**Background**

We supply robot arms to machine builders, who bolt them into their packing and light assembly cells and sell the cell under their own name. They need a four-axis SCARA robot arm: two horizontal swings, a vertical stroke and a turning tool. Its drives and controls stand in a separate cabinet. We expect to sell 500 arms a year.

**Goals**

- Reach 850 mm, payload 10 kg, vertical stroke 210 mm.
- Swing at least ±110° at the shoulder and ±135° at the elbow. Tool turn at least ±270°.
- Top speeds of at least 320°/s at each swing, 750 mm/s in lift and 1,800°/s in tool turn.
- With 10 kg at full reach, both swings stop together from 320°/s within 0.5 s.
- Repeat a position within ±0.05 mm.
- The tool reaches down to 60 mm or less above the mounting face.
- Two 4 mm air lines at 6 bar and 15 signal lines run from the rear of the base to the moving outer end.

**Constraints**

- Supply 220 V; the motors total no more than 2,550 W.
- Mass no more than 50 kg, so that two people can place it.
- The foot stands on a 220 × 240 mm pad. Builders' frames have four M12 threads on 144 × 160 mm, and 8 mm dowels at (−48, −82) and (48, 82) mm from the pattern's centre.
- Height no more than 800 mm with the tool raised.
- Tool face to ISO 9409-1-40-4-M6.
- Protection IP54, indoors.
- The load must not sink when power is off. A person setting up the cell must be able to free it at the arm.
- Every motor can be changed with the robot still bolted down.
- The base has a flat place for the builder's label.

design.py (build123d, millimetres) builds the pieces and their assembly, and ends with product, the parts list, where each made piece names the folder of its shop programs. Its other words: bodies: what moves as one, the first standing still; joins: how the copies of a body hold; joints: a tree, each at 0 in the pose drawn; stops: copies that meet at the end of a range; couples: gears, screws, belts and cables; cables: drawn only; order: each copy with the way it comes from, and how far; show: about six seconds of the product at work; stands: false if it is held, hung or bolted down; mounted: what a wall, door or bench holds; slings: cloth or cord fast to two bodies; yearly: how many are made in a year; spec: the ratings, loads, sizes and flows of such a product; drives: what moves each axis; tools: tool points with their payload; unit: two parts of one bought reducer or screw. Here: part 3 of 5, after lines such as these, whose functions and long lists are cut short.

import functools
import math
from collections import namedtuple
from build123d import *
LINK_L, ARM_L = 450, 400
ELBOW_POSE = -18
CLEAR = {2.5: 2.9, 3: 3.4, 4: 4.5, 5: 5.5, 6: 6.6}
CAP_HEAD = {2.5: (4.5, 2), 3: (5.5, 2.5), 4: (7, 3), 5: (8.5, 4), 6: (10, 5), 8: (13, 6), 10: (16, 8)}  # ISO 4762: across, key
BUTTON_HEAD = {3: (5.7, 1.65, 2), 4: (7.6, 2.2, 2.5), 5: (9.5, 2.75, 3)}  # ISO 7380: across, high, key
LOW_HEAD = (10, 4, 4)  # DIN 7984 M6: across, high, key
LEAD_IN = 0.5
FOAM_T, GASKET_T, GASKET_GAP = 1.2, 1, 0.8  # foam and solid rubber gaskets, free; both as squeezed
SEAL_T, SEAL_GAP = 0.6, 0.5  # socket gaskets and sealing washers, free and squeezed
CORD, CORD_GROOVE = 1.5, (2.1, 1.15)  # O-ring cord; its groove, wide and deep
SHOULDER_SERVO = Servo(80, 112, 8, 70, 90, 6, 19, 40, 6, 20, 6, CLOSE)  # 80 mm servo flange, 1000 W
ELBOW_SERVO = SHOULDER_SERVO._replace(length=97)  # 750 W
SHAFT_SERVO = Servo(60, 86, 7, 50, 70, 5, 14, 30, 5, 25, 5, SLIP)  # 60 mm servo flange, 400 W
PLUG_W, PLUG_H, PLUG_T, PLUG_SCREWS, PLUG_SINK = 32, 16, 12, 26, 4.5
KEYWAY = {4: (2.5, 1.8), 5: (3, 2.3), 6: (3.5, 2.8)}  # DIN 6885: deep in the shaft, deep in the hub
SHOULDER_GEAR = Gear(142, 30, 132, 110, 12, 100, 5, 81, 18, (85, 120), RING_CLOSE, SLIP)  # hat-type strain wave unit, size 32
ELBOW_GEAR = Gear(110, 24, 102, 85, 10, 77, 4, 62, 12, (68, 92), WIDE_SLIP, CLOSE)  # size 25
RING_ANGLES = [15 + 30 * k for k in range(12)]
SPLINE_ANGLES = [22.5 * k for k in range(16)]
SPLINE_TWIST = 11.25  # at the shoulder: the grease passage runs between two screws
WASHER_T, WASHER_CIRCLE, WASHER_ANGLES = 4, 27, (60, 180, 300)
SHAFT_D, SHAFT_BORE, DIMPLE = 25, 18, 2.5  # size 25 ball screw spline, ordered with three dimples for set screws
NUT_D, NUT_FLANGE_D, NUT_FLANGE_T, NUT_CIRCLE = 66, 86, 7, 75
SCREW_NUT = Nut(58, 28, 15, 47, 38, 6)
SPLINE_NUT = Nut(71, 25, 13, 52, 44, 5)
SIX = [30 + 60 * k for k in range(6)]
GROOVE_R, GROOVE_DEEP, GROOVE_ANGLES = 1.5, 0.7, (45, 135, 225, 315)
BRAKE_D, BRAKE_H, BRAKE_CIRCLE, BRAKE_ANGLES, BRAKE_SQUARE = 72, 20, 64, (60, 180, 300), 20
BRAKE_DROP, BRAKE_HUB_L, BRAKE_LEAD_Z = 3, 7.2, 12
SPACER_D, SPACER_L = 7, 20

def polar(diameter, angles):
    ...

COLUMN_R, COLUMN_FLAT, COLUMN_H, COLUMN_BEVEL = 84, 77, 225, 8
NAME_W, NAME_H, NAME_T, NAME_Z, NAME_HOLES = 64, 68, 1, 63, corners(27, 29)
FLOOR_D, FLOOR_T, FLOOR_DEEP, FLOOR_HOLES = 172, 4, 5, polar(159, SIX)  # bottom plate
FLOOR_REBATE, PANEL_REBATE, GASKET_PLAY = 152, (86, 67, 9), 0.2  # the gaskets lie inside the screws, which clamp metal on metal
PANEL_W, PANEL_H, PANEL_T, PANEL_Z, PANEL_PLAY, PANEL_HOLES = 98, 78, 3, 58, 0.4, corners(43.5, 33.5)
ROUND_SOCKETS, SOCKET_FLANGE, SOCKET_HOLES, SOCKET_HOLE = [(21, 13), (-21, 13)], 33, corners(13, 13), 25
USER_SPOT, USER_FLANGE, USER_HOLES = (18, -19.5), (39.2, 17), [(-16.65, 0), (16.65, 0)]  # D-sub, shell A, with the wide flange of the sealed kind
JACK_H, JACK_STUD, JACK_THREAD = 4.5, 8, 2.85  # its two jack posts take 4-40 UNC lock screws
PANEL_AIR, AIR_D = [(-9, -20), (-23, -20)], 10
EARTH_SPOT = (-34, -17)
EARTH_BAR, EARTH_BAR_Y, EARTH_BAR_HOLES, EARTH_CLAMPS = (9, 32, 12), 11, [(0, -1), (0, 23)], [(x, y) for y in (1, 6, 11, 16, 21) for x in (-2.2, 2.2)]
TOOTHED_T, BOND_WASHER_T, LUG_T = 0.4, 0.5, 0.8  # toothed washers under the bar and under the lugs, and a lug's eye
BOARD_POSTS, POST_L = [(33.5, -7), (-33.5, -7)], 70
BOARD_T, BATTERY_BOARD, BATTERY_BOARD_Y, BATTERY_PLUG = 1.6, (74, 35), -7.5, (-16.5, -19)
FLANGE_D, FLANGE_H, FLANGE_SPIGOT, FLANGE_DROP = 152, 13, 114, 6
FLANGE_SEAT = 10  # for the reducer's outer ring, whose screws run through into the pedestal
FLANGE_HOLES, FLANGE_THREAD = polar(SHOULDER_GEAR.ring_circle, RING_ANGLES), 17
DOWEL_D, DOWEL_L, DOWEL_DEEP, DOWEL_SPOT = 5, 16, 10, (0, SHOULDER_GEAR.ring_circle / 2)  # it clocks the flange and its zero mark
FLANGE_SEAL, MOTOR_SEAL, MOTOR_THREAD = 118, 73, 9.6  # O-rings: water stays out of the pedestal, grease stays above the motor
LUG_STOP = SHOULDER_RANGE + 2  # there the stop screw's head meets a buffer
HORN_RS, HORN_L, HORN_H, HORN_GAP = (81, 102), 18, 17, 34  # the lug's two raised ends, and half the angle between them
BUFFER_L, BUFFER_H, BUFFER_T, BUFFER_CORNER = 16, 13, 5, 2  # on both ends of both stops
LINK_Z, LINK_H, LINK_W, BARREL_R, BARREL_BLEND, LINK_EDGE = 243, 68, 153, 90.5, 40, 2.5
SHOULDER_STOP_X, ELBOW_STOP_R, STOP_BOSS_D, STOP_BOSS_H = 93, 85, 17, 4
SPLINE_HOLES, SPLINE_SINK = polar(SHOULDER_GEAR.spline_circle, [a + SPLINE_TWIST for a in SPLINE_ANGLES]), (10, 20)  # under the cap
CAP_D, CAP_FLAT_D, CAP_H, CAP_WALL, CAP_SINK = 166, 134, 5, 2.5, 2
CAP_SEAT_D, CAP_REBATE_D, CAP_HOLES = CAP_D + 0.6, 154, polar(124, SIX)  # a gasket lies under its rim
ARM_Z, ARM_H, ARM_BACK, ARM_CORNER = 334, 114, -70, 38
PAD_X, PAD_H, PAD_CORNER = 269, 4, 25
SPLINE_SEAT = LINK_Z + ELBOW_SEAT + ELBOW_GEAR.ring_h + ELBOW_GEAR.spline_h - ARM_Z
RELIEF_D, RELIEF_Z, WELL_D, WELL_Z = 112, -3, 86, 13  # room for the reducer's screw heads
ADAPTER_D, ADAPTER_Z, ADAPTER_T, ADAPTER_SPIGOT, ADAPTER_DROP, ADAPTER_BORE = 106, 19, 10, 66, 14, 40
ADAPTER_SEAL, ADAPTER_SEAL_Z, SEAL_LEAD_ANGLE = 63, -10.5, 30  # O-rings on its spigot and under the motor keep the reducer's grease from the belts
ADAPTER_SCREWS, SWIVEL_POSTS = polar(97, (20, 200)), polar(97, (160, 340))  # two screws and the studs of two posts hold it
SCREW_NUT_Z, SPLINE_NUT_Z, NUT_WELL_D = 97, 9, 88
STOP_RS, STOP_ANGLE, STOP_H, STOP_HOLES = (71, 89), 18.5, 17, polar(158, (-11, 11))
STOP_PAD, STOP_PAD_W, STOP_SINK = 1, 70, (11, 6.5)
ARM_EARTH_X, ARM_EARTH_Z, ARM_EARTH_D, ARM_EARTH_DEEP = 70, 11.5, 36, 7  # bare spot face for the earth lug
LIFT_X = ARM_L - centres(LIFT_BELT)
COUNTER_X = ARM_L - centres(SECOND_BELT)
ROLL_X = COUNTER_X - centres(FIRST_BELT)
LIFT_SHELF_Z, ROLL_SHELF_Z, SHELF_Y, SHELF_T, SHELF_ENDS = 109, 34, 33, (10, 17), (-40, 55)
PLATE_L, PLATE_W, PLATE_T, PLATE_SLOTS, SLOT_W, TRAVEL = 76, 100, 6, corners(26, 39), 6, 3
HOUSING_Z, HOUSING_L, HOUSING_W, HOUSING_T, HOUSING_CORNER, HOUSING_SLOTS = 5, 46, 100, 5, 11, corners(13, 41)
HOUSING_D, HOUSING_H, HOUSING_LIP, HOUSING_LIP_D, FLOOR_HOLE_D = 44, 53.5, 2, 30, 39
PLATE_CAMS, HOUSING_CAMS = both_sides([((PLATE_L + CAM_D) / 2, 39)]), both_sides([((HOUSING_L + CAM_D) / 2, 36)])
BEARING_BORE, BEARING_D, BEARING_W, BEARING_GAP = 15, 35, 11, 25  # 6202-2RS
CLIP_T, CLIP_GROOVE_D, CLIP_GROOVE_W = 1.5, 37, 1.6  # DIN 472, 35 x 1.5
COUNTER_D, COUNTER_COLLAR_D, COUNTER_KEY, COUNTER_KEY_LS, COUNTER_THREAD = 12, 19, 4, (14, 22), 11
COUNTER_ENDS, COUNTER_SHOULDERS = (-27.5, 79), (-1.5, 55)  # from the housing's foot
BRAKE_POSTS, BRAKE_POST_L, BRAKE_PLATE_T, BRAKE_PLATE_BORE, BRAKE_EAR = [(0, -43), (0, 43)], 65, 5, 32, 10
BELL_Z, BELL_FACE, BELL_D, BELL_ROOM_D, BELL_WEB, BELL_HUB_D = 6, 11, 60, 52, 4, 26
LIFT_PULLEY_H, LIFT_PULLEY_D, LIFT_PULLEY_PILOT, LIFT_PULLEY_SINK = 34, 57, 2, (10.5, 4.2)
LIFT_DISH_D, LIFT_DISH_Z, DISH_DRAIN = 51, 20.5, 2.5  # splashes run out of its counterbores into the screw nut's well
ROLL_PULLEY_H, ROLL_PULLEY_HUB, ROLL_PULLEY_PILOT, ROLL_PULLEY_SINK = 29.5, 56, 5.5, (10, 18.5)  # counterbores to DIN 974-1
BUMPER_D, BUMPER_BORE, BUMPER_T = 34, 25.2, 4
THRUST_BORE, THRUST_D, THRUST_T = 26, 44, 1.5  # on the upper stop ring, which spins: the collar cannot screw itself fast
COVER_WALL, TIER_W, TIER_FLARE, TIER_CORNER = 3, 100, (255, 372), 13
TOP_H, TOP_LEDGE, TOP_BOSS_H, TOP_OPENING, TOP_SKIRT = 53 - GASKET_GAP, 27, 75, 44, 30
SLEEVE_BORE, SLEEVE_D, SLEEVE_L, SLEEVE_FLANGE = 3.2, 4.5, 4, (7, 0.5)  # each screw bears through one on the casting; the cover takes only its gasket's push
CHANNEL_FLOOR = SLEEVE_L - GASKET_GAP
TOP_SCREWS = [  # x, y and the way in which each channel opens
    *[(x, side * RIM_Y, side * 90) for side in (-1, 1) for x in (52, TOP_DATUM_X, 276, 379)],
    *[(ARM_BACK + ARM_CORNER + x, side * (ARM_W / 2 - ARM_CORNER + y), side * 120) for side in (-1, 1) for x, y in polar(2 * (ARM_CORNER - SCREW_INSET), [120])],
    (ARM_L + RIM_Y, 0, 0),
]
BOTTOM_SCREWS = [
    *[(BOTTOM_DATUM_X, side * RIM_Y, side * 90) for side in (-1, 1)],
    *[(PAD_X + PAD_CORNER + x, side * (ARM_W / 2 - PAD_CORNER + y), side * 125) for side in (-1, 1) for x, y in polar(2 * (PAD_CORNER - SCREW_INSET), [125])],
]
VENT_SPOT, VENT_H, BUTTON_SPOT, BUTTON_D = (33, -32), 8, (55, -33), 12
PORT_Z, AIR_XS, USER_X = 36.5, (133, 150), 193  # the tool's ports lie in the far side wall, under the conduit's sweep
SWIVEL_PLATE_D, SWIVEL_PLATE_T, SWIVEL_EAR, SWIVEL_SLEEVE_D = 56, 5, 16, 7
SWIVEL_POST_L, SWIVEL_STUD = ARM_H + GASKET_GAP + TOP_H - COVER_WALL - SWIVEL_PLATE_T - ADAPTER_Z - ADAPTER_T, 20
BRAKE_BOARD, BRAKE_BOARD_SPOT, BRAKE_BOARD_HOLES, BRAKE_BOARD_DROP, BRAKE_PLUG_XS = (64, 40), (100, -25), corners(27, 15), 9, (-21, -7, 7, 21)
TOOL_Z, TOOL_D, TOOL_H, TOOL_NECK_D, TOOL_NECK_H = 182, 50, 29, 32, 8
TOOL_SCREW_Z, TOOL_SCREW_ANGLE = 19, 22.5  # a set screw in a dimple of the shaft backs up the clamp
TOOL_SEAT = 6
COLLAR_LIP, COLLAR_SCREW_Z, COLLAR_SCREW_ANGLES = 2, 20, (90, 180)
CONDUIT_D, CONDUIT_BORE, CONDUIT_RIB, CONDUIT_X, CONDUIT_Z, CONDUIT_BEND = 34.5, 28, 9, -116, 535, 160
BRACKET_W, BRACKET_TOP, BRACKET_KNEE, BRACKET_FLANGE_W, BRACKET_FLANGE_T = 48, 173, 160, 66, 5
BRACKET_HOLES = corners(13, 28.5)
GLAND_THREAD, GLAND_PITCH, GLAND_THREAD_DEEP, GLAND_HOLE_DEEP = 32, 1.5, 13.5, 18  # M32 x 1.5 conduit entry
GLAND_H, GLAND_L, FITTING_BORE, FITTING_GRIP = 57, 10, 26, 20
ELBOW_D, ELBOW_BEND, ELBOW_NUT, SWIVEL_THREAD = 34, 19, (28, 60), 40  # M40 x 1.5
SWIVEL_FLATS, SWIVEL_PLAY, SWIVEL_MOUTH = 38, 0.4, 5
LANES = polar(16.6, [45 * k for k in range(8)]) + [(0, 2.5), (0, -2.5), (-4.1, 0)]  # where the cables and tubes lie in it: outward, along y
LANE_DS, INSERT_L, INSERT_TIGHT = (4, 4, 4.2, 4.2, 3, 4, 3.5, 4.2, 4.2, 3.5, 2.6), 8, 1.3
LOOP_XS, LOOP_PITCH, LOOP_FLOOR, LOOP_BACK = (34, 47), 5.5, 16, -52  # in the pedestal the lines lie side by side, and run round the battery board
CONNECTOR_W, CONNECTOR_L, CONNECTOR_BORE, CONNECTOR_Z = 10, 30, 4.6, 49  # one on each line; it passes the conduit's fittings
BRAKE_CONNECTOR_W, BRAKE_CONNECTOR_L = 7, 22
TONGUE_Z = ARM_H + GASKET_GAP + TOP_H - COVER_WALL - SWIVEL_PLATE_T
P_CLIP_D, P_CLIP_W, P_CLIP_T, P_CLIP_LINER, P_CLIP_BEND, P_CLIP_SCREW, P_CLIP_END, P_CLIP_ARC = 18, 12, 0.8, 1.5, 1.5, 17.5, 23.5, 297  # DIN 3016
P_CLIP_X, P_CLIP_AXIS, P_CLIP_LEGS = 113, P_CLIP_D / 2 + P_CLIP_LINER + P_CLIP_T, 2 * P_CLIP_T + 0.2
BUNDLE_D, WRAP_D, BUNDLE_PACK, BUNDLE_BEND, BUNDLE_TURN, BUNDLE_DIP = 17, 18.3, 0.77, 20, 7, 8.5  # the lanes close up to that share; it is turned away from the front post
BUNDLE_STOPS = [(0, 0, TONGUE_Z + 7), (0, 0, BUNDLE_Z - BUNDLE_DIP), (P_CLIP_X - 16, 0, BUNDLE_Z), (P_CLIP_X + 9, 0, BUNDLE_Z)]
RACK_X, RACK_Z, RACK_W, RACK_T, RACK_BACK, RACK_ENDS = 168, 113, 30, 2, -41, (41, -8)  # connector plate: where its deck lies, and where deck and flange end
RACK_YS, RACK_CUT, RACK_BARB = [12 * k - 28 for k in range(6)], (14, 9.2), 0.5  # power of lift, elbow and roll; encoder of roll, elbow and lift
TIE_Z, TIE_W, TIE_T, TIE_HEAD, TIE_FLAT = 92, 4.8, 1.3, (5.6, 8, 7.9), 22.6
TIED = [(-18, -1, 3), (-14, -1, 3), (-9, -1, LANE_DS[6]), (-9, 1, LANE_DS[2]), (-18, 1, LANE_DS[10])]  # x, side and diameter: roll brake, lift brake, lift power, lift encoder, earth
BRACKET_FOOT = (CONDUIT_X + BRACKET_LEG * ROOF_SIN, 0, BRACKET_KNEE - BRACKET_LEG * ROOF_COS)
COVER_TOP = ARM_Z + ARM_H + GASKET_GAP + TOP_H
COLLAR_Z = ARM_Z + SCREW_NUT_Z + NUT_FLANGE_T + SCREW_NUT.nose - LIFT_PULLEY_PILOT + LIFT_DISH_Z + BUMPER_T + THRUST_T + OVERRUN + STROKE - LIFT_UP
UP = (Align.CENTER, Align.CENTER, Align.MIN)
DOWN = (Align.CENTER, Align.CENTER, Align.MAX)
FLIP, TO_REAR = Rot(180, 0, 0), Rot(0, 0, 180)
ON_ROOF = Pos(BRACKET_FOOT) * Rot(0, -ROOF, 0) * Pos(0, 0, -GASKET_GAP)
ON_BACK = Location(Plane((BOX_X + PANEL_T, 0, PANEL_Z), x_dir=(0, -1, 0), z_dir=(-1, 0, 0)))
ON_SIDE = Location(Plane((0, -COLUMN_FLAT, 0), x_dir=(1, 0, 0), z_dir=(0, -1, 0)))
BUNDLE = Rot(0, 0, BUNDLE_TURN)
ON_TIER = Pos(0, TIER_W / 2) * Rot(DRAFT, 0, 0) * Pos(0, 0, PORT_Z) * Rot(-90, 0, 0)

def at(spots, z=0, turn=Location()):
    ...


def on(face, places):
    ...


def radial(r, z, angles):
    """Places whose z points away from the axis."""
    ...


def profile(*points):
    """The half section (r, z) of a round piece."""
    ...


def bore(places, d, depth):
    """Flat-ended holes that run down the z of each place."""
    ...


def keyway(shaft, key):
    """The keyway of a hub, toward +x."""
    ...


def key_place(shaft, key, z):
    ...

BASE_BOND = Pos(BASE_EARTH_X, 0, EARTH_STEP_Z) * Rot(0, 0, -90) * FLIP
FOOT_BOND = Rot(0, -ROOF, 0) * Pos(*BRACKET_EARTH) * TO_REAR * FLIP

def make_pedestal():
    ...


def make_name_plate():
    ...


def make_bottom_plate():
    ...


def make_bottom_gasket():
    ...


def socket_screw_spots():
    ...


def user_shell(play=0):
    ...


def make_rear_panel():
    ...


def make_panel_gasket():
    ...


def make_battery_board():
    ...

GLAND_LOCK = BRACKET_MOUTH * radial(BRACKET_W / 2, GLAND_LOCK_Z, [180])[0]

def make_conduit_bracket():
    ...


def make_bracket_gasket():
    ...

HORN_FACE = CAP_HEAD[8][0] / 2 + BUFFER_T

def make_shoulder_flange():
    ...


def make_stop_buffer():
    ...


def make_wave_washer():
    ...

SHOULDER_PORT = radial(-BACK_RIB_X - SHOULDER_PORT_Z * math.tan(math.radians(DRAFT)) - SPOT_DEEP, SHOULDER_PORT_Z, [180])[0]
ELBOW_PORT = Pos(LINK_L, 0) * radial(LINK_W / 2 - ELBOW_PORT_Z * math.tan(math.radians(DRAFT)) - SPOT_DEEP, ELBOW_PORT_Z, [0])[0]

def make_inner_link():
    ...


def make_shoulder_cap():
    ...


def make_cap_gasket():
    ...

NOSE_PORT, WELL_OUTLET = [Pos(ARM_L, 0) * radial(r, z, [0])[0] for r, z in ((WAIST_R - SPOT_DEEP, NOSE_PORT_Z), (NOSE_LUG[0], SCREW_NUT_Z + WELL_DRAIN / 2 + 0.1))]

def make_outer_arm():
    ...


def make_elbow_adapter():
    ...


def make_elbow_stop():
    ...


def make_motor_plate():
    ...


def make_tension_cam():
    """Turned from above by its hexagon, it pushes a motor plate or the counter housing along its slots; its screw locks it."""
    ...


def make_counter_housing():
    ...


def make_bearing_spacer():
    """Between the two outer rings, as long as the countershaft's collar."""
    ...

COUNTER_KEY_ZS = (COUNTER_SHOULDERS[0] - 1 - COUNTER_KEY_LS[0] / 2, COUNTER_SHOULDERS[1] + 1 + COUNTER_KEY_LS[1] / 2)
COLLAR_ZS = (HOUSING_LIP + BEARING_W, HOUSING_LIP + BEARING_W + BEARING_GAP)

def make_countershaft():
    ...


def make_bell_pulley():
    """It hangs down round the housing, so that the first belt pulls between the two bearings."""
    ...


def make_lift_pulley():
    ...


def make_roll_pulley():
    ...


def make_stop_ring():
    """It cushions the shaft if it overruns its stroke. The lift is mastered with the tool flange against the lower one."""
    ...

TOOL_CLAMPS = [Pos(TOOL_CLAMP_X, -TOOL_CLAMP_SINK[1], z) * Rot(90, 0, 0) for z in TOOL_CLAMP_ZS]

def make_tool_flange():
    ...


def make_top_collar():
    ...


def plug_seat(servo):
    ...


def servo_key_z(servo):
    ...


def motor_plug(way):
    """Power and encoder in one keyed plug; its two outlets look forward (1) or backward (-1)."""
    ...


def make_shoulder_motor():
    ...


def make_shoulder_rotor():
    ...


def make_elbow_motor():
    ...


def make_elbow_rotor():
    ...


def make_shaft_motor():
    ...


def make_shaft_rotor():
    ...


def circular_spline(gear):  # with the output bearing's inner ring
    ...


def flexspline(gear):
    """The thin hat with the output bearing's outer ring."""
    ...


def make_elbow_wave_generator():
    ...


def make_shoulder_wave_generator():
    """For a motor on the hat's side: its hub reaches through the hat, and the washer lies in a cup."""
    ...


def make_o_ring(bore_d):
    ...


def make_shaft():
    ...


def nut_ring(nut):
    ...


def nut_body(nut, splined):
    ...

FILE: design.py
def make_key(size, length):
    with BuildPart() as key:
        with BuildSketch():
            SlotOverall(length, size)
        extrude(amount=size)
    return key.part


def make_brake():
    r = BRAKE_D / 2
    with BuildPart() as brake:
        revolve(profile((15, 0), (r, 0), (r, 1.5), (r - 1.5, 1.5), (r - 1.5, 4), (r, 4), (r, BRAKE_H - 1), (r - 1, BRAKE_H), (15, BRAKE_H), (15, 4), (28.05, 4), (28.05, 1.5), (15, 1.5)), Axis.Z)
        bore(at(polar(BRAKE_CIRCLE, BRAKE_ANGLES), BRAKE_H), CLEAR[4], BRAKE_H)
    return brake.part


def make_brake_disc(shaft, key):
    """The friction disc on its square hub."""
    with BuildPart() as disc:
        with BuildSketch(Plane.XY.offset(-BRAKE_DROP)):
            RectangleRounded(BRAKE_SQUARE + 2, BRAKE_SQUARE + 2, 4)
        extrude(amount=BRAKE_HUB_L)
        with Locations((0, 0, 1.55)):
            Cylinder(28, 2.4, align=UP)
        Hole(shaft / 2)
        keyway(shaft, key)
    return disc.part


def make_sleeve(inner, outer, length):
    with BuildPart() as sleeve:
        Cylinder(outer / 2, length, align=UP)
        Hole(inner / 2)
    return sleeve.part


def make_cover_sleeve():
    with BuildPart() as sleeve:
        Cylinder(SLEEVE_D / 2, SLEEVE_L, align=DOWN)
        Cylinder(SLEEVE_FLANGE[0] / 2, SLEEVE_FLANGE[1], align=UP)
        Hole(SLEEVE_BORE / 2)
    return sleeve.part


def make_bearing_ring(inner, outer):
    with BuildPart() as ring:
        Cylinder(outer / 2, BEARING_W, align=UP)
        Hole(inner / 2)
        chamfer(ring.edges().filter_by(GeomType.CIRCLE), 0.3)
    return ring.part


def make_circlip():
    r = CLIP_GROOVE_D / 2
    with BuildPart() as clip:
        with BuildSketch():
            Circle(r)
            with Locations((0, -0.6)):
                Circle(r - 2.8, mode=Mode.SUBTRACT)
            with Locations((-5.7, -14.7), (5.7, -14.7)):
                Circle(2.6)
                Circle(1.25, mode=Mode.SUBTRACT)
            Rectangle(5, 2 * r, align=(Align.CENTER, Align.MAX), mode=Mode.SUBTRACT)
        extrude(amount=CLIP_T)
    return clip.part


# ================================================================ bought: conduit and its fittings
CONDUIT_START, CONDUIT_END = BRACKET_TOP + SEAL_GAP + GLAND_H - FITTING_GRIP, LINK_L - ELBOW_NUT[1] + FITTING_GRIP
CONDUIT_KNEE, CONDUIT_CREST = (CONDUIT_X, 0, CONDUIT_Z - CONDUIT_BEND), (CONDUIT_X + CONDUIT_BEND, 0, CONDUIT_Z)
ELBOW_RISE = CONDUIT_Z - COVER_TOP - SEAL_GAP
SWIVEL_D, SWIVEL_H, SWIVEL_L = 48, 4, 14

def make_conduit():
    r, root, half = CONDUIT_D / 2, CONDUIT_D / 2 - 1.6, CONDUIT_RIB / 2
    with BuildLine() as path:
        Line((CONDUIT_X, 0, CONDUIT_START), CONDUIT_KNEE)
        TangentArc(CONDUIT_KNEE, CONDUIT_CREST, tangent=(0, 0, 1))
        Line(CONDUIT_CREST, (CONDUIT_END, 0, CONDUIT_Z))
    way = path.wire()
    count = round(way.length / CONDUIT_RIB)
    with BuildPart() as rib:
        revolve(profile((root - 0.5, 0.9 - half), (r - 0.5, 1.3 - half), (r, 2.3 - half), (r, half - 2.3), (r - 0.5, half - 1.3), (root - 0.5, half - 0.9)), Axis.Z)
    with BuildPart() as conduit:
        with BuildSketch(Plane((CONDUIT_X, 0, CONDUIT_START))):
            Circle(root)
            Circle(CONDUIT_BORE / 2, mode=Mode.SUBTRACT)
        sweep(path=path.line)
        add([rib.part.moved(Location(Plane(way @ ((k + 0.5) / count), x_dir=(0, 1, 0), z_dir=way % ((k + 0.5) / count)))) for k in range(count)])
    return conduit.part


def conduit_socket(mouth):
    """The inside of a fitting from its mouth at that z: the claw falls into the conduit's first valley."""
    r, floor, claw = CONDUIT_D / 2 + 0.05, mouth - FITTING_GRIP, mouth - FITTING_GRIP + CONDUIT_RIB
    return [(r + LEAD_IN, mouth), (r, mouth - LEAD_IN), (r, claw + 1.3), (r - 0.75, claw), (r - 0.75, claw - 1), (r, claw - 1), (r, floor), (FITTING_BORE / 2, floor)]


def gland_joint(play):
    """Where the gland's two parts turn on each other."""
    return [(FITTING_BORE / 2, 8 - play), (16.5 + play, 8 - play), (16.5 + play, 10 + play), (15 + play, 10 + play), (15 + play, 16 - play), (18.5, 16 - play)]


def make_gland_base():
    with BuildPart() as base:
        with BuildSketch():
            RegularPolygon(21.5, 6, major_radius=False, rotation=30)
            Circle(23.8, mode=Mode.INTERSECT)
            Circle(GLAND_THREAD / 2, mode=Mode.SUBTRACT)
        extrude(amount=7)
        revolve(profile((FITTING_BORE / 2, -GLAND_L), (GLAND_THREAD / 2, -GLAND_L), (GLAND_THREAD / 2, 0), (21, 0), (21, 12), *gland_joint(0.05)[::-1]), Axis.Z)
    return base.part


def make_gland():
    with BuildPart() as gland:
        revolve(profile(*gland_joint(0), (18.5, 21), (21, 23), (21, 28), (18, 31), (18, 33), (22.5, 33), (23.5, 35), (23.5, GLAND_H - 5), (20, GLAND_H), *conduit_socket(GLAND_H)), Axis.Z)
        bore(at(polar(50, [30 * k for k in range(12)]), GLAND_H), 5, GLAND_H - 32)  # grip flutes
    return gland.part


def make_gland_insert():
    """At the conduit's foot, where the harness runs straight: it takes the pull off the pedestal's loop. At the elbow the cores slide freely."""
    with BuildPart() as insert:
        Cylinder((FITTING_BORE + INSERT_TIGHT) / 2, INSERT_L, align=UP)
        chamfer(insert.edges().filter_by(GeomType.CIRCLE), 1)
        for (outward, y), d in zip(LANES, LANE_DS):
            bore([Pos(-outward, y, INSERT_L)], d, INSERT_L)
    return insert.part


def swivel_joint(play):
    """Where the elbow turns in its base."""
    return [(FITTING_BORE / 2, 1 - play), (17 + play, 1 - play), (17 + play, 2.5 + play), (15.5 + play, 2.5 + play), (15.5 + play, SWIVEL_H - play), (ELBOW_D / 2, SWIVEL_H - play)]


def make_conduit_elbow():
    mouth, nut = Pos(-ELBOW_NUT[1], 0, ELBOW_RISE) * Rot(0, -90, 0), ELBOW_NUT[1] - ELBOW_NUT[0]
    r, inner, knee = ELBOW_D / 2, FITTING_BORE / 2, ELBOW_RISE - ELBOW_BEND
    with BuildPart() as elbow:
        revolve(profile(*swivel_joint(0), (r, knee), (inner, knee)), Axis.Z)
        with BuildSketch(Plane.XY.offset(knee)):
            Circle(r)
            Circle(inner, mode=Mode.SUBTRACT)
        revolve(axis=Axis((-ELBOW_BEND, 0, knee), (0, -1, 0)), revolution_arc=90)
        stub = ELBOW_BEND - ELBOW_NUT[1]
        revolve(profile((inner, stub), (r, stub), (r, -nut), (21, -nut), (22.5, 2 - nut), (22.5, -3), (20, 0), *conduit_socket(0)).moved(mouth), Axis(mouth))
        bore(on(mouth, at(polar(48, [30 * k for k in range(12)]))), 5, nut)  # grip flutes
    return elbow.part


def make_swivel_base():
    with BuildPart() as base:
        revolve(profile((FITTING_BORE / 2, -SWIVEL_L), (SWIVEL_THREAD / 2, -SWIVEL_L), (SWIVEL_THREAD / 2, 0), (SWIVEL_D / 2, 0), (SWIVEL_D / 2, SWIVEL_H - 1), *swivel_joint(0.05)[::-1]), Axis.Z)
        fillet(base.faces().sort_by(Axis.Z)[0].inner_wires()[0].edges(), SWIVEL_MOUTH)
        with Locations(*polar(SWIVEL_FLATS + 2, (90, 270))):
            Box(SWIVEL_THREAD, 2, SWIVEL_L, align=DOWN, mode=Mode.SUBTRACT)
    return base.part


def make_harness_wrap():
    with BuildPart() as wrap:
        with BuildLine() as path:
            FilletPolyline(*BUNDLE_STOPS, radius=BUNDLE_BEND)
        with BuildSketch(Plane(BUNDLE_STOPS[0])):
            Circle(WRAP_D / 2)
            Circle(BUNDLE_D / 2, mode=Mode.SUBTRACT)
        sweep(path=path.line)
    return wrap.part


def make_p_clip():
    r, bend, upper = P_CLIP_AXIS - P_CLIP_T / 2, P_CLIP_BEND + P_CLIP_T / 2, P_CLIP_LEGS - P_CLIP_T / 2
    fall = math.degrees(math.asin((P_CLIP_AXIS - upper - bend) / (r + bend)))
    knee = (r + bend) * math.cos(math.radians(fall))
    with BuildPart() as band:
        with BuildLine(Plane.XZ) as path:
            Line((P_CLIP_END, P_CLIP_T / 2), (0, P_CLIP_T / 2))
            CenterArc((0, P_CLIP_AXIS), r, -90, -270 - fall)
            CenterArc((knee, upper + bend), bend, 180 - fall, 90 + fall)
            Line((knee, upper), (P_CLIP_END, upper))
        with BuildSketch(Plane((P_CLIP_END, 0, P_CLIP_T / 2), x_dir=(0, 1, 0), z_dir=(-1, 0, 0))):
            Rectangle(P_CLIP_W, P_CLIP_T)
        sweep(path=path.line)
        bore([Pos(P_CLIP_SCREW, 0, P_CLIP_LEGS)], 5.3, P_CLIP_LEGS)
    return band.part


def make_p_clip_liner():
    with BuildPart() as liner:
        with BuildSketch(Plane.YZ):
            with Locations((0, P_CLIP_T + P_CLIP_LINER / 2)):
                Rectangle(P_CLIP_W + 2, P_CLIP_LINER)
        revolve(axis=Axis((0, 0, P_CLIP_AXIS), (0, 1, 0)), revolution_arc=P_CLIP_ARC)
    return liner.part


def make_cable_tie():
    half = SHAFT_SERVO.frame / 2
    front = [(TIE_FLAT, -half), (half, -TIE_FLAT), (half, TIE_FLAT), (TIE_FLAT, half)]
    near, far = [[(x, side * (half + d)) for x, side, d in TIED if side == way] for way in (-1, 1)]
    with BuildPart() as tie:
        with BuildSketch():
            bundle = Polygon(*near, *front, *far, *[(-x, -y) for x, y in front], align=None)
            offset(amount=TIE_T)
            add(bundle, mode=Mode.SUBTRACT)
        extrude(amount=TIE_W / 2, both=True)
        with Locations((half, 0)):
            Box(*TIE_HEAD, align=(Align.MIN, Align.CENTER, Align.CENTER))
    return tie.part


# ================================================================ bought: sockets, fittings, fasteners
SOCKET_OUT, SOCKET_IN, SOCKET_FLANGE_T, USER_FLANGE_T, USER_OUT, USER_IN, AIR_OUT, AIR_IN, BUTTON_IN, VENT_IN = 14, 14, 2.5, 1, 6, 9, 11, 14, 20, 8
FLAT_BARREL, UPRIGHT_BARREL, BARREL_L = Pos(6, 0, 2.2) * Rot(0, 90, 0), Pos(6.2, 0, LUG_T / 2), 7  # of the earth lugs


def make_round_socket(pin, rings):
    with BuildPart() as socket:
        with BuildSketch():
            RectangleRounded(SOCKET_FLANGE, SOCKET_FLANGE, 3.5)
        extrude(amount=SOCKET_FLANGE_T)
        revolve(profile((0, -SOCKET_IN), (12, -SOCKET_IN), (12, 0), (14, 0), (14, SOCKET_OUT - 1), (13, SOCKET_OUT), (11.5, SOCKET_OUT), (11.5, 4), (0, 4)), Axis.Z)
        with Locations(*at([spot for d, count in rings for spot in polar(d, [360 / count * k for k in range(count)])], 4)):
            Cylinder(pin / 2, 8, align=UP)
        with Locations((0, 11.5, 4)):  # key
            Box(2, 2, SOCKET_OUT - 5, align=UP)
        bore(at(SOCKET_HOLES, SOCKET_FLANGE_T), 3.2, SOCKET_FLANGE_T)
    return socket.part


def make_socket_gasket():
    with BuildPart() as gasket:
        with BuildSketch():
            RectangleRounded(SOCKET_FLANGE, SOCKET_FLANGE, 3.5)
        extrude(amount=SEAL_T)
        Hole(SOCKET_HOLE / 2)
        bore(at(SOCKET_HOLES, SEAL_T), 3.2, SEAL_T)
    return gasket.part


def make_user_gasket():
    with BuildPart() as gasket:
        with BuildSketch():
            RectangleRounded(*USER_FLANGE, 1)
            add(user_shell(GASKET_PLAY), mode=Mode.SUBTRACT)
        extrude(amount=SEAL_T)
        bore(at(USER_HOLES, SEAL_T), 3.1, SEAL_T)
    return gasket.part


def make_user_socket():
    with BuildPart() as socket:
        with BuildSketch():
            RectangleRounded(*USER_FLANGE, 1)
        extrude(amount=USER_FLANGE_T)
        with BuildSketch() as shell:
            Trapezoid(25, 7.8, 80, rotation=180)
            fillet(shell.vertices(), 2)
        extrude(amount=USER_OUT)
        extrude(user_shell(), -USER_IN)
        bore(at([(2.77 * (k - 3.5), 1.42) for k in range(8)] + [(2.77 * (k - 3), -1.42) for k in range(7)], USER_OUT), 1.1, 5)
        bore(at(USER_HOLES, USER_FLANGE_T), 3.1, USER_FLANGE_T)
    return socket.part


def make_air_union():
    r = AIR_D / 2
    with BuildPart() as union:
        revolve(profile((2.05, -AIR_IN), (r - 0.5, -AIR_IN), (r, 0.5 - AIR_IN), (r, AIR_OUT - 3), (3, AIR_OUT - 3), (3, AIR_OUT - 1.5), (4.7, AIR_OUT - 1.5), (4.7, AIR_OUT), (2.05, AIR_OUT), (2.05, 1), (1.4, 1), (1.4, -1), (2.05, -1)), Axis.Z)
        with BuildSketch():
            RegularPolygon(6, 6, major_radius=False, rotation=30)
            Circle(r, mode=Mode.SUBTRACT)
        extrude(amount=4)
    return union.part


def make_vent_plug():
    """Its membrane lets the sealed arm breathe as the motors warm it."""
    r = AIR_D / 2
    with BuildPart() as vent:
        revolve(profile((2.5, -VENT_IN), (r - 0.5, -VENT_IN), (r, 0.5 - VENT_IN), (r, 4), (5.5, 4), (5.5, VENT_H - 1), (4.5, VENT_H), (0, VENT_H), (0, 3), (2.5, 3)), Axis.Z)
        with BuildSketch():
            RegularPolygon(6, 6, major_radius=False, rotation=30)
            Circle(r, mode=Mode.SUBTRACT)
        extrude(amount=4)
    return vent.part


def make_line_connector(wide, long):
    """Plug and receptacle, mated, with the latch on one side."""
    with BuildPart() as connector:
        Box(wide - 1, wide - 1, long)
        Box(wide, wide, long / 2, align=DOWN)
        with Locations((wide / 2, 0, 0)):
            Box(3, 3, 12)
        Hole(CONNECTOR_BORE / 2)
    return connector.part


def make_plate_connector():
    """The same pair, with a collar on the harness's receptacle and two springy ears that snap under the plate."""
    body, (long, wide) = CONNECTOR_W - 1, RACK_CUT
    root, tip = (body / 2 - 0.4, 1 - CONNECTOR_L / 2), (long / 2 + RACK_BARB, -RACK_T - 0.05)
    with BuildPart() as connector:
        Box(body, body, CONNECTOR_L)
        Box(long + 3, CONNECTOR_W, 1.5, align=UP)
        Box(long - 0.2, wide - 0.2, RACK_T - 0.5, align=DOWN)
        for side in (-1, 1):
            ear = [root, (root[0] + 0.8, root[1]), tip, (tip[0] - 0.8, tip[1])]
            extrude(profile(*[(side * x, z) for x, z in ear]), 2, both=True)
        Hole(CONNECTOR_BORE / 2)
    return connector.part


def make_earth_bar():
    with BuildPart() as bar:
        with Locations((0, EARTH_BAR_Y)):
            Box(*EARTH_BAR, align=DOWN)
        bore(at(EARTH_BAR_HOLES), 3, 6)
        bore(at(EARTH_CLAMPS, -EARTH_BAR[2], FLIP), 3, 5)
    return bar.part


def make_button():
    with BuildPart() as button:
        revolve(profile((0, -BUTTON_IN), (5, -BUTTON_IN), (5, -12), (BUTTON_D / 2, -12), (BUTTON_D / 2, 0), (7, 0), (7, 0.7), (6.2, 1.5), (4.5, 1.5), (4.5, 3), (4, 3.5), (0, 3.5)), Axis.Z)
    return button.part


def lug_eye():
    with BuildSketch() as eye:
        Circle(4)
        Rectangle(8, 3.5, align=(Align.MIN, Align.CENTER))
        Circle(2.15, mode=Mode.SUBTRACT)
    return eye.sketch


def make_ring_terminal(barrel):
    with BuildPart() as terminal:
        extrude(lug_eye(), LUG_T)
        with Locations(barrel):
            Cylinder(2.2, BARREL_L, align=UP)
    return terminal.part


def make_nut(m, flats, high):
    with BuildPart() as nut:
        with BuildSketch():
            RegularPolygon(flats / 2, 6, major_radius=False, rotation=30)
            Circle(m / 2, mode=Mode.SUBTRACT)
        extrude(amount=high)
    return nut.part


def post_ends(length):
    return [Location(), Pos(0, 0, -length) * FLIP]


def make_post(m, flats, length):
    with BuildPart() as post:
        with BuildSketch():
            RegularPolygon(flats / 2, 6, major_radius=False)
        extrude(amount=-length)
        bore(post_ends(length), m, 3 * m)
    return post.part


def make_stud_post(m, flats, length, stud, thread, depth):
    """A hexagon with a stud below and a tapped hole above."""
    with BuildPart() as post:
        with BuildSketch():
            RegularPolygon(flats / 2, 6, major_radius=False)
        extrude(amount=length)
        revolve(profile(*shank(m, stud), (m / 2, 0), (0, 0)), Axis.Z)
        bore([Pos(0, 0, length)], thread, depth)
    return post.part


def make_dowel():
    with BuildPart() as pin:
        Cylinder(DOWEL_D / 2, DOWEL_L, align=UP)
        chamfer(pin.edges().filter_by(GeomType.CIRCLE), LEAD_IN)
    return pin.part


def shank(m, length):
    tip = min(0.12 * m, 0.6)
    return [(0, -length), (m / 2 - tip, -length), (m / 2, tip - length)]


def hex_socket(key, top, deep):
    with BuildSketch(Plane.XY.offset(top)) as socket:
        RegularPolygon(key / 2, 6, major_radius=False)
    extrude(socket.sketch, -deep, mode=Mode.SUBTRACT)


@functools.cache
def make_cap_screw(m, length, washer=0):
    """ISO 4762; washer: the thickness of a captive washer, whose underside then bears on the work."""
    (head, key), top = CAP_HEAD[m], m + washer
    under = [(m, 0), (m, washer), (head / 2, washer)] if washer else [(head / 2, 0)]
    with BuildPart() as screw:
        revolve(profile(*shank(m, length - washer), (m / 2, 0), *under, (head / 2, top - m / 10), (head / 2 - m / 10, top), (0, top)), Axis.Z)
        hex_socket(key, top, 0.55 * m)
    return screw.part


def make_low_screw(length):
    head, high, key = LOW_HEAD
    with BuildPart() as screw:
        revolve(profile(*shank(6, length), (3, 0), (head / 2, 0), (head / 2, high - LEAD_IN), (head / 2 - LEAD_IN, high), (0, high)), Axis.Z)
        hex_socket(key, high, 0.75 * high)
    return screw.part


@functools.cache
def make_button_screw(m, length):
    head, high, key = BUTTON_HEAD[m]
    with BuildPart() as screw:
        revolve(profile(*shank(m, length), (m / 2, 0), (head / 2, 0), (head / 2, 0.2 * high), (0.39 * head, 0.68 * high), (0.25 * head, high), (0, high)), Axis.Z)
        hex_socket(key, high, 0.6 * high)
    return screw.part


@functools.cache
def make_flat_screw(m, length):
    with BuildPart() as screw:
        revolve(profile(*shank(m, length), (m / 2, -0.62 * m), (1.12 * m, 0), (0, 0)), Axis.Z)
        hex_socket(0.625 * m, 0, 0.4 * m)
    return screw.part


@functools.cache
def make_set_screw(m, length):
    with BuildPart() as screw:
        revolve(profile(*shank(m, length), (m / 2, 0), (0, 0)), Axis.Z)
        hex_socket(m / 2, 0, 0.4 * m)
    return screw.part


def make_tapping_screw():
    with BuildPart() as screw:
        revolve(profile((0, -9.5), (0.3, -9.5), (1.45, -7.2), (1.45, 0), (2.8, 0), (2.8, 1.1), (1.6, 2.4), (0, 2.4)), Axis.Z)
        with Locations((0, 0, 2.4)):
            Box(2.8, 0.7, 1.3, align=DOWN, mode=Mode.SUBTRACT)
            Box(0.7, 2.8, 1.3, align=DOWN, mode=Mode.SUBTRACT)
    return screw.part


# ================================================================ where the pieces stand
FLANGE = Pos(0, 0, COLUMN_H)
SHOULDER_MOTOR = FLANGE * Pos(0, 0, -FLANGE_DROP) * Rot(0, 0, 180)
SHOULDER_RING = FLANGE * Pos(0, 0, FLANGE_SEAT + SHOULDER_GEAR.ring_h + SHOULDER_GEAR.spline_h) * Rot(0, 0, 180) * FLIP
SHOULDER_UNIT = SHOULDER_RING * Rot(0, 0, SPLINE_TWIST)
FLOOR = Pos(0, 0, FLOOR_DEEP) * FLIP
PANEL_FACE = ON_BACK * Pos(0, 0, PANEL_T)
BATTERY_PLACE = ON_BACK * Pos(0, 0, -POST_L - BOARD_T)
EARTH = ON_BACK * Pos(*EARTH_SPOT) * Rot(0, 0, 45) * FLIP
BONDS = [BASE_BOND, Pos(BRACKET_FOOT) * FOOT_BOND]
BASE_LUG, BRACKET_LUG = [place * Pos(0, 0, BOND_WASHER_T) for place in BONDS]
LINK = Pos(0, 0, LINK_Z)
CAP = LINK * Pos(0, 0, LINK_H - CAP_SINK)
ARM = Pos(LINK_L, 0, ARM_Z) * Rot(0, 0, ELBOW_POSE)
ELBOW_RING = Pos(LINK_L, 0, ARM_Z + SPLINE_SEAT) * FLIP
ELBOW_UNIT = ARM * Pos(0, 0, SPLINE_SEAT) * Rot(0, 0, 180) * FLIP
ADAPTER = ARM * Pos(0, 0, ADAPTER_Z)
ELBOW_MOTOR = ADAPTER * Pos(0, 0, ADAPTER_T) * Rot(0, 0, 180) * FLIP
ELBOW_STOP = ARM * Pos(0, 0, -STOP_PAD) * FLIP
BUFFERS = ([FLANGE * Rot(0, 0, side * LUG_STOP) * Pos(SHOULDER_STOP_X, side * HORN_FACE, HORN_H - BUFFER_H / 2) * Rot(side * 90, 0, 0) for side in (-1, 1)]
           + [ELBOW_STOP * Rot(0, 0, side * STOP_ANGLE) * Pos(STOP_RS[1] - BUFFER_L / 2, 0, STOP_H - BUFFER_H / 2) * Rot(-side * 90, 0, 0) for side in (-1, 1)])
ARM_EARTH = ARM * Pos(ARM_EARTH_X, 0, ARM_EARTH_Z) * Rot(0, 0, 90)
NOSE = ARM * Pos(ARM_L, 0)
UPPER_NUT, LOWER_NUT = NOSE * Pos(0, 0, SCREW_NUT_Z), NOSE * Pos(0, 0, SPLINE_NUT_Z) * FLIP
LIFT_PULLEY = UPPER_NUT * Pos(0, 0, NUT_FLANGE_T + SCREW_NUT.nose - LIFT_PULLEY_PILOT)
ROLL_PULLEY = LOWER_NUT * Pos(0, 0, NUT_FLANGE_T + SPLINE_NUT.nose - ROLL_PULLEY_PILOT)
TOOL = NOSE * Pos(0, 0, TOOL_Z - ARM_Z)
COLLAR = NOSE * Pos(0, 0, COLLAR_Z - ARM_Z)
HOUSING = ARM * Pos(COUNTER_X, 0, HOUSING_Z)
COUNTER_PULLEY = HOUSING * Pos(0, 0, COUNTER_SHOULDERS[0]) * FLIP
BEARINGS = [HOUSING * Pos(0, 0, z) for z in (HOUSING_LIP, COLLAR_ZS[1])]
ROLL_SHELF, LIFT_SHELF = ARM * Pos(ROLL_X, 0, ROLL_SHELF_Z), ARM * Pos(LIFT_X, 0, LIFT_SHELF_Z)
ROLL_FACE = ROLL_SHELF * Pos(0, 0, PLATE_T) * FLIP
ROLL_MOTOR, LIFT_MOTOR = ROLL_FACE * Rot(0, 0, 180), LIFT_SHELF * Rot(0, 0, 180)
BRAKE = LIFT_SHELF * Pos(0, 0, PLATE_T + SPACER_L)
BRAKE_PLATE = HOUSING * Pos(0, 0, HOUSING_T + BRAKE_POST_L)
ROLL_BRAKE = BRAKE_PLATE * Pos(0, 0, BRAKE_PLATE_T)
HUB_TOP = Pos(0, 0, BRAKE_HUB_L - BRAKE_DROP)
CAMS = [seat_of * Pos(x, y) * Rot(0, 0, 0 if y > 0 else 180) for seat_of, spots in ((HOUSING, HOUSING_CAMS), (ROLL_SHELF, PLATE_CAMS), (LIFT_SHELF, PLATE_CAMS)) for x, y in spots]
TOP = ARM * Pos(0, 0, ARM_H + GASKET_GAP)
TOP_FACE, TOP_UNDER = TOP * Pos(0, 0, TOP_H), TOP * Pos(0, 0, TOP_H - COVER_WALL)
TIER_FACE, TIER_BACK = TOP * ON_TIER, TOP * ON_TIER * Pos(0, 0, -COVER_WALL)
COVER_AIR, VENT = [(x, 0) for x in AIR_XS], TOP_FACE * Pos(*VENT_SPOT)
AIR_SEATS = on(PANEL_FACE, at(PANEL_AIR)) + on(TIER_FACE, at(COVER_AIR))
ON_SEAL = Pos(0, 0, SEAL_GAP)
USER_SEATS = [PANEL_FACE * Pos(*USER_SPOT), TIER_FACE * Pos(USER_X, 0)]
JACK_SEATS = [place for face in USER_SEATS for place in on(face, at(USER_HOLES, SEAL_GAP + USER_FLANGE_T))]
SEALED_SCREWS = on(PANEL_FACE, at(BOARD_POSTS + EARTH_BAR_HOLES)) + JACK_SEATS
P_CLIP, RACK = ARM * BUNDLE * Pos(P_CLIP_X, 0, TONGUE_Z) * Rot(0, 0, 90) * FLIP, ARM * Pos(RACK_X, 0, RACK_Z)
BRAKE_PLACE = TOP_UNDER * Pos(*BRAKE_BOARD_SPOT, -BRAKE_BOARD_DROP) * FLIP
BOTTOM = ARM * Pos(0, 0, -PAD_H - GASKET_GAP) * FLIP
COVER_SEATS = on(TOP, at(TOP_SCREWS, CHANNEL_FLOOR)) + on(BOTTOM, at(BOTTOM_SCREWS, CHANNEL_FLOOR))
GLAND, SWIVEL = Pos(CONDUIT_X, 0, BRACKET_TOP + SEAL_GAP), Pos(LINK_L, 0, COVER_TOP + SEAL_GAP)
MOTORS = [(SHOULDER_MOTOR, SHOULDER_SERVO), (ELBOW_MOTOR, ELBOW_SERVO), (ROLL_MOTOR, SHAFT_SERVO), (LIFT_MOTOR, SHAFT_SERVO)]
PLUGS = [place * plug_seat(servo) for place, servo in MOTORS]
WAVE_WASHERS = [place * Pos(0, 0, servo.reach) for place, servo in MOTORS[:2]]
SEAL_Z = CORD_GROOVE[1] / 2


def loop_spot(slot):
    """Where the line in that slot comes down at the front of the pedestal."""
    return LOOP_XS[slot % 2], slot * LOOP_PITCH


def connectors(slots):
    return at([loop_spot(slot) for slot in slots], CONNECTOR_Z)


USER_SLOT, BRAKE_SLOT, EARTH_SLOT, AIR_SLOTS = -6, -1, 0, (3, 6)
POWER_SLOTS, SIGNAL_SLOTS = (-2, -4, -3, -5), (1, 4, 2, 5)  # shoulder, elbow, roll, lift


def motor_screws(place, servo):
    return on(place, at(polar(servo.circle, GROOVE_ANGLES), -servo.flange, FLIP))


def motor_key(place, servo):
    return place * key_place(servo.shaft, servo.key, servo_key_z(servo))


def set_screws(place, z, shaft, key, length=4):
    """One on the key and one on the shaft."""
    return on(place, radial(shaft / 2 + key - KEYWAY[key][0] + length, z, [0]) + radial(shaft / 2 + length, z, [90]))


DIMPLE_SCREW_R = SHAFT_D / 2 - DIMPLE + 10
TOOL_SCREW = TOOL * radial(DIMPLE_SCREW_R, TOOL_SCREW_Z, [TOOL_SCREW_ANGLE])[0]


def ring_seal(gear):
    return Pos(0, 0, gear.spline_h + gear.ring_h - SEAL_Z)


if __name__ == "__main__":
    cap, button, flat, grub = make_cap_screw, make_button_screw, make_flat_screw, make_set_screw
    washer, plug, shaft_motor, shaft_rotor, plate, cam = make_wave_washer(), motor_plug(-1), make_shaft_motor(), make_shaft_rotor(), make_motor_plate(), make_tension_cam()
    wave_key, motor_key_5, brake, brake_post = make_key(6, SHOULDER_SERVO.key_l), make_key(5, SHAFT_SERVO.key_l), make_brake(), make_post(4, 7, BRAKE_POST_L)
    terminal, buffer, screw_seal, union_seal = make_ring_terminal(FLAT_BARREL), make_stop_buffer(), make_sleeve(3, 6.4, SEAL_T), make_sleeve(AIR_D, 13, SEAL_T)
    inner_ring, outer_ring, connector = make_bearing_ring(BEARING_BORE, 21.7), make_bearing_ring(21.8, BEARING_D), make_line_connector(CONNECTOR_W, CONNECTOR_L)
    jack_post, swivel_post = make_stud_post(3, 4.75, JACK_H, JACK_STUD, JACK_THREAD, JACK_H - 0.5), make_stud_post(5, 8, SWIVEL_POST_L, SWIVEL_STUD, 5, 15)
    swivel_sleeve, post_seal = make_sleeve(5.2, SWIVEL_SLEEVE_D, COVER_WALL), make_sleeve(5, 10, SEAL_T)
    user_socket, air_union, air_nut, post, stop_ring, m3_nut = make_user_socket(), make_air_union(), make_nut(AIR_D, 12, 3), make_post(3, 5.5, POST_L), make_stop_ring(), make_nut(3, 5.5, 2.4)
    spacer, tapping_screw, socket_gasket, user_gasket = make_sleeve(4.3, SPACER_D, SPACER_L), make_tapping_screw(), make_socket_gasket(), make_user_gasket()
    front_plug, plate_connector, cover_sleeve, low_screw = motor_plug(1), make_plate_connector(), make_cover_sleeve(), make_low_screw(25)
    assembly = Compound(children=[
        Location() * make_pedestal(),  # Pedestal-1
        ON_SIDE * Pos(0, NAME_Z) * make_name_plate(),  # Name plate-1
        *[place * button(3, 6) for place in on(ON_SIDE * Pos(0, NAME_Z), at(NAME_HOLES, NAME_T))],  # Name plate screw
        FLOOR * Pos(0, 0, -GASKET_GAP) * make_bottom_gasket(),  # Bottom gasket-1
        FLOOR * make_bottom_plate(),  # Bottom plate-1
        *[place * flat(4, 12) for place in on(FLOOR, at(FLOOR_HOLES, FLOOR_T))],  # Bottom plate screw
        ON_BACK * Pos(0, 0, -GASKET_GAP) * make_panel_gasket(),  # Panel gasket-1
        ON_BACK * make_rear_panel(),  # Rear panel-1
        *[place * flat(4, 10) for place in on(PANEL_FACE, at(PANEL_HOLES))],  # Panel screw
        *[place * socket_gasket for place in on(PANEL_FACE, at(ROUND_SOCKETS))],  # Socket gasket
        PANEL_FACE * Pos(*ROUND_SOCKETS[0], SEAL_GAP) * make_round_socket(1.6, [(18, 14), (10, 8), (0, 1)]),  # Power socket-1

        PANEL_FACE * Pos(*ROUND_SOCKETS[1], SEAL_GAP) * make_round_socket(1, [(18, 16), (10, 8)]),  # Encoder socket-1
        *[place * button(3, 6) for place in on(PANEL_FACE, at(socket_screw_spots(), SEAL_GAP + SOCKET_FLANGE_T))],  # Socket screw
        *[place * user_gasket for place in USER_SEATS],  # User gasket
        *[place * ON_SEAL * user_socket for place in USER_SEATS],  # User socket
        *[place * ON_SEAL * jack_post for place in JACK_SEATS],  # Jack post
        *[place * union_seal for place in AIR_SEATS + [VENT]],  # Union seal
        *[place * ON_SEAL * air_union for place in AIR_SEATS],  # Air union
        VENT * ON_SEAL * make_vent_plug(),  # Vent plug-1
        *[place * air_nut for place in on(ON_BACK, at(PANEL_AIR, 0, FLIP)) + on(TIER_BACK, at(COVER_AIR, 0, FLIP)) + on(TOP_UNDER, at([VENT_SPOT], 0, FLIP))],  # Air union nut
        *[place * terminal for place in (EARTH, ARM_EARTH, BASE_LUG)],  # Earth terminal
        BRACKET_LUG * make_ring_terminal(UPRIGHT_BARREL),  # Bracket earth terminal-1
        *[place * make_sleeve(4.3, 8, BOND_WASHER_T) for place in BONDS],  # Bond washer
        *[place * Pos(0, 0, LUG_T) * cap(4, 8) for place in (BASE_LUG, BRACKET_LUG)],  # Bond screw
        ARM_EARTH * Pos(0, 0, LUG_T) * cap(4, 6),  # Arm earth screw-1
        EARTH * Pos(0, 0, LUG_T) * cap(4, 20),  # Earth screw-1
        PANEL_FACE * Pos(*EARTH_SPOT) * make_nut(4, 7, 3.2),  # Earth nut-1
        *[place * make_sleeve(3.2, 6, TOOTHED_T) for place in on(ON_BACK, at(EARTH_BAR_HOLES, 0, FLIP))],  # Earth lock washer
        ON_BACK * Pos(0, 0, -TOOTHED_T) * make_earth_bar(),  # Earth bar-1
        *[place * button(3, 8) for place in on(PANEL_FACE, at(EARTH_BAR_HOLES, SEAL_GAP))],  # Earth bar screw
        *[place * connector for place in connectors(POWER_SLOTS)],  # Power connector
        *[place * connector for place in connectors([*SIGNAL_SLOTS, USER_SLOT])],  # Signal connector
        connectors([BRAKE_SLOT])[0] * make_line_connector(BRAKE_CONNECTOR_W, BRAKE_CONNECTOR_L),  # Brake connector-1
        *[place * post for place in on(ON_BACK, at(BOARD_POSTS))],  # Board post
        *[place * screw_seal for place in SEALED_SCREWS],  # Screw seal
        *[place * button(3, 8) for place in on(PANEL_FACE, at(BOARD_POSTS, SEAL_GAP)) + on(BATTERY_PLACE, at(BOARD_POSTS, 0, FLIP))],  # Post screw
        BATTERY_PLACE * make_battery_board(),  # Battery board-1
        Pos(BRACKET_FOOT) * make_conduit_bracket(),  # Conduit bracket-1
        ON_ROOF * make_bracket_gasket(),  # Bracket gasket-1
        *[place * cap(4, 14) for place in on(ON_ROOF, at(BRACKET_HOLES, GASKET_GAP + BRACKET_FLANGE_T))],  # Bracket screw
        GLAND * Pos(0, 0, -SEAL_GAP) * make_sleeve(GLAND_THREAD, 41, SEAL_T),  # Gland seal-1
        GLAND * make_gland_base(),  # Gland base-1
        Pos(BRACKET_FOOT) * GLAND_LOCK * grub(4, 8),  # Gland set screw-1
        GLAND * make_gland(),  # Conduit gland-1
        GLAND * Pos(0, 0, -1) * make_gland_insert(),  # Gland insert-1
        Location() * make_conduit(),  # Conduit-1
        FLANGE * make_shoulder_flange(),  # Shoulder flange-1
        FLANGE * Pos(0, 0, SEAL_Z) * make_o_ring(FLANGE_SEAL),  # Flange seal-1
        Pos(*DOWEL_SPOT, COLUMN_H - DOWEL_DEEP) * make_dowel(),  # Flange dowel-1
        *[place * buffer for place in BUFFERS],  # Stop buffer
        *[place * Pos(0, 0, SEAL_Z) * make_o_ring(MOTOR_SEAL) for place in (SHOULDER_MOTOR, ELBOW_MOTOR)],  # Motor seal
        SHOULDER_MOTOR * make_shoulder_motor(),  # Shoulder motor-1
        SHOULDER_MOTOR * make_shoulder_rotor(),  # Shoulder rotor-1
        ELBOW_MOTOR * make_elbow_motor(),  # Elbow motor-1
        ELBOW_MOTOR * make_elbow_rotor(),  # Elbow rotor-1
        *[place * cap(6, 16) for motor in MOTORS[:2] for place in motor_screws(*motor)],  # Joint motor screw
        *[place * plug for place in PLUGS[:2]],  # Motor plug
        PLUGS[2] * front_plug,  # Roll motor plug-1
        PLUGS[3] * front_plug,  # Lift motor plug-1
        *[place * cap(2.5, 12) for face in PLUGS for place in on(face, at(polar(PLUG_SCREWS, (0, 180)), PLUG_T - PLUG_SINK))],  # Plug screw
        *[motor_key(*motor) * wave_key for motor in MOTORS[:2]],  # Wave key
        *[place * washer for place in WAVE_WASHERS],  # Wave washer
        *[place * Pos(0, 0, WASHER_T) * cap(6, 16) for place in WAVE_WASHERS],  # Wave centre screw
        *[place * cap(3, 10) for face in WAVE_WASHERS for place in on(face, at(polar(WASHER_CIRCLE, WASHER_ANGLES), WASHER_T))],  # Wave washer screw
        SHOULDER_RING * make_shoulder_wave_generator(),  # Shoulder wave generator-1
        SHOULDER_UNIT * circular_spline(SHOULDER_GEAR),  # Shoulder circular spline-1
        SHOULDER_RING * flexspline(SHOULDER_GEAR),  # Shoulder flexspline-1
        SHOULDER_UNIT * Pos(0, 0, SEAL_Z) * make_o_ring(SHOULDER_GEAR.seals[0]),  # Shoulder spline seal-1
        SHOULDER_RING * ring_seal(SHOULDER_GEAR) * make_o_ring(SHOULDER_GEAR.seals[1]),  # Shoulder ring seal-1
        *[place * cap(5, 55) for place in on(FLANGE, at(FLANGE_HOLES, FLANGE_SEAT + SHOULDER_GEAR.ring_h))],  # Shoulder ring screw
        LINK * make_inner_link(),  # Inner link-1
        *[place * cap(5, 35) for place in on(CAP, at(SPLINE_HOLES, -SPLINE_SINK[1]))],  # Shoulder spline screw
        CAP * Pos(0, 0, -GASKET_GAP) * make_cap_gasket(),  # Cap gasket-1
        CAP * TO_REAR * make_shoulder_cap(),  # Shoulder cap-1
        *[place * flat(4, 12) for place in on(CAP, at(CAP_HOLES, CAP_H))],  # Cap screw
        *[place * button(5, 8) for place in (LINK * SHOULDER_PORT, LINK * ELBOW_PORT, ARM * NOSE_PORT)],  # Grease plug
        LINK * Pos(SHOULDER_STOP_X, 0) * FLIP * cap(8, 16),  # Shoulder stop screw-1
        LINK * Pos(LINK_L - ELBOW_STOP_R, 0, LINK_H + STOP_BOSS_H) * cap(10, 16),  # Elbow stop screw-1
        ELBOW_UNIT * make_elbow_wave_generator(),  # Elbow wave generator-1
        ELBOW_UNIT * circular_spline(ELBOW_GEAR),  # Elbow circular spline-1
        ELBOW_RING * flexspline(ELBOW_GEAR),  # Elbow flexspline-1
        ELBOW_UNIT * Pos(0, 0, SEAL_Z) * make_o_ring(ELBOW_GEAR.seals[0]),  # Elbow spline seal-1
        ELBOW_RING * ring_seal(ELBOW_GEAR) * make_o_ring(ELBOW_GEAR.seals[1]),  # Elbow ring seal-1
        *[place * cap(4, 35) for place in on(ELBOW_RING, at(polar(ELBOW_GEAR.ring_circle, RING_ANGLES), ELBOW_GEAR.spline_h, FLIP))],  # Elbow ring screw
        ARM * make_outer_arm(),  # Outer arm-1
        *[place * cap(4, 30) for place in on(ARM, at(polar(ELBOW_GEAR.spline_circle, SPLINE_ANGLES), WELL_Z))],  # Elbow spline screw
        ADAPTER * make_elbow_adapter(),  # Elbow adapter-1
        ADAPTER * Pos(0, 0, ADAPTER_SEAL_Z) * make_o_ring(ADAPTER_SEAL),  # Adapter seal-1
        *[place * cap(5, 20) for place in on(ADAPTER, at(ADAPTER_SCREWS, ADAPTER_T))],  # Adapter screw
        *[place * swivel_post for place in on(ADAPTER, at(SWIVEL_POSTS, ADAPTER_T))],  # Swivel post
        ELBOW_STOP * make_elbow_stop(),  # Elbow stop-1
        *[place * cap(6, 20) for place in on(ELBOW_STOP, at(STOP_HOLES, STOP_H - STOP_SINK[1]))],  # Stop block screw
        UPPER_NUT * nut_ring(SCREW_NUT),  # Screw nut ring-1
        UPPER_NUT * nut_body(SCREW_NUT, False),  # Screw nut-1
        LOWER_NUT * nut_ring(SPLINE_NUT),  # Spline nut ring-1
        LOWER_NUT * nut_body(SPLINE_NUT, True),  # Spline nut-1
        *[place * cap(5, 16) for face in (UPPER_NUT, LOWER_NUT) for place in on(face, at(polar(NUT_CIRCLE, SIX), NUT_FLANGE_T))],  # Nut ring screw
        LIFT_PULLEY * make_lift_pulley(),  # Lift pulley-1
        *[place * low_screw for place in on(LIFT_PULLEY, at(polar(SCREW_NUT.circle, SIX), LIFT_DISH_Z - LIFT_PULLEY_SINK[1]))],  # Lift pulley screw
        ROLL_PULLEY * make_roll_pulley(),  # Roll pulley-1
        *[place * cap(5, 12) for place in on(ROLL_PULLEY, at(polar(SPLINE_NUT.circle, SIX), ROLL_PULLEY_H - ROLL_PULLEY_SINK[1]))],  # Roll pulley screw
        *[place * stop_ring for place in (LIFT_PULLEY * Pos(0, 0, LIFT_DISH_Z), ROLL_PULLEY * Pos(0, 0, ROLL_PULLEY_H))],  # Stop ring
        LIFT_PULLEY * Pos(0, 0, LIFT_DISH_Z + BUMPER_T) * make_sleeve(THRUST_BORE, THRUST_D, THRUST_T),  # Thrust washer-1
        TOOL * Pos(0, 0, TOOL_SEAT) * make_shaft(),  # Shaft-1
        TOOL * make_tool_flange(),  # Tool flange-1
        *[place * cap(4, 20) for place in on(TOOL, TOOL_CLAMPS)],  # Tool clamp screw
        TOOL_SCREW * grub(5, 10),  # Tool set screw-1
        COLLAR * make_top_collar(),  # Top collar-1
        *[place * grub(5, 10) for place in on(COLLAR, radial(DIMPLE_SCREW_R, COLLAR_SCREW_Z, COLLAR_SCREW_ANGLES))],  # Collar screw
        HOUSING * make_counter_housing(),  # Counter housing-1
        HOUSING * make_countershaft(),  # Countershaft-1
        *[place * inner_ring for place in BEARINGS],  # Bearing inner ring
        *[place * outer_ring for place in BEARINGS],  # Bearing outer ring
        BEARINGS[0] * Pos(0, 0, BEARING_W) * make_bearing_spacer(),  # Bearing spacer-1
        BEARINGS[1] * Pos(0, 0, BEARING_W + 0.05) * make_circlip(),  # Circlip-1
        HOUSING * key_place(COUNTER_D, COUNTER_KEY, COUNTER_KEY_ZS[0]) * make_key(COUNTER_KEY, COUNTER_KEY_LS[0]),  # Counter key-1
        HOUSING * key_place(COUNTER_D, COUNTER_KEY, COUNTER_KEY_ZS[1]) * make_key(COUNTER_KEY, COUNTER_KEY_LS[1]),  # Bell key-1
        HOUSING * Pos(0, 0, BELL_Z) * make_bell_pulley(),  # Bell pulley-1
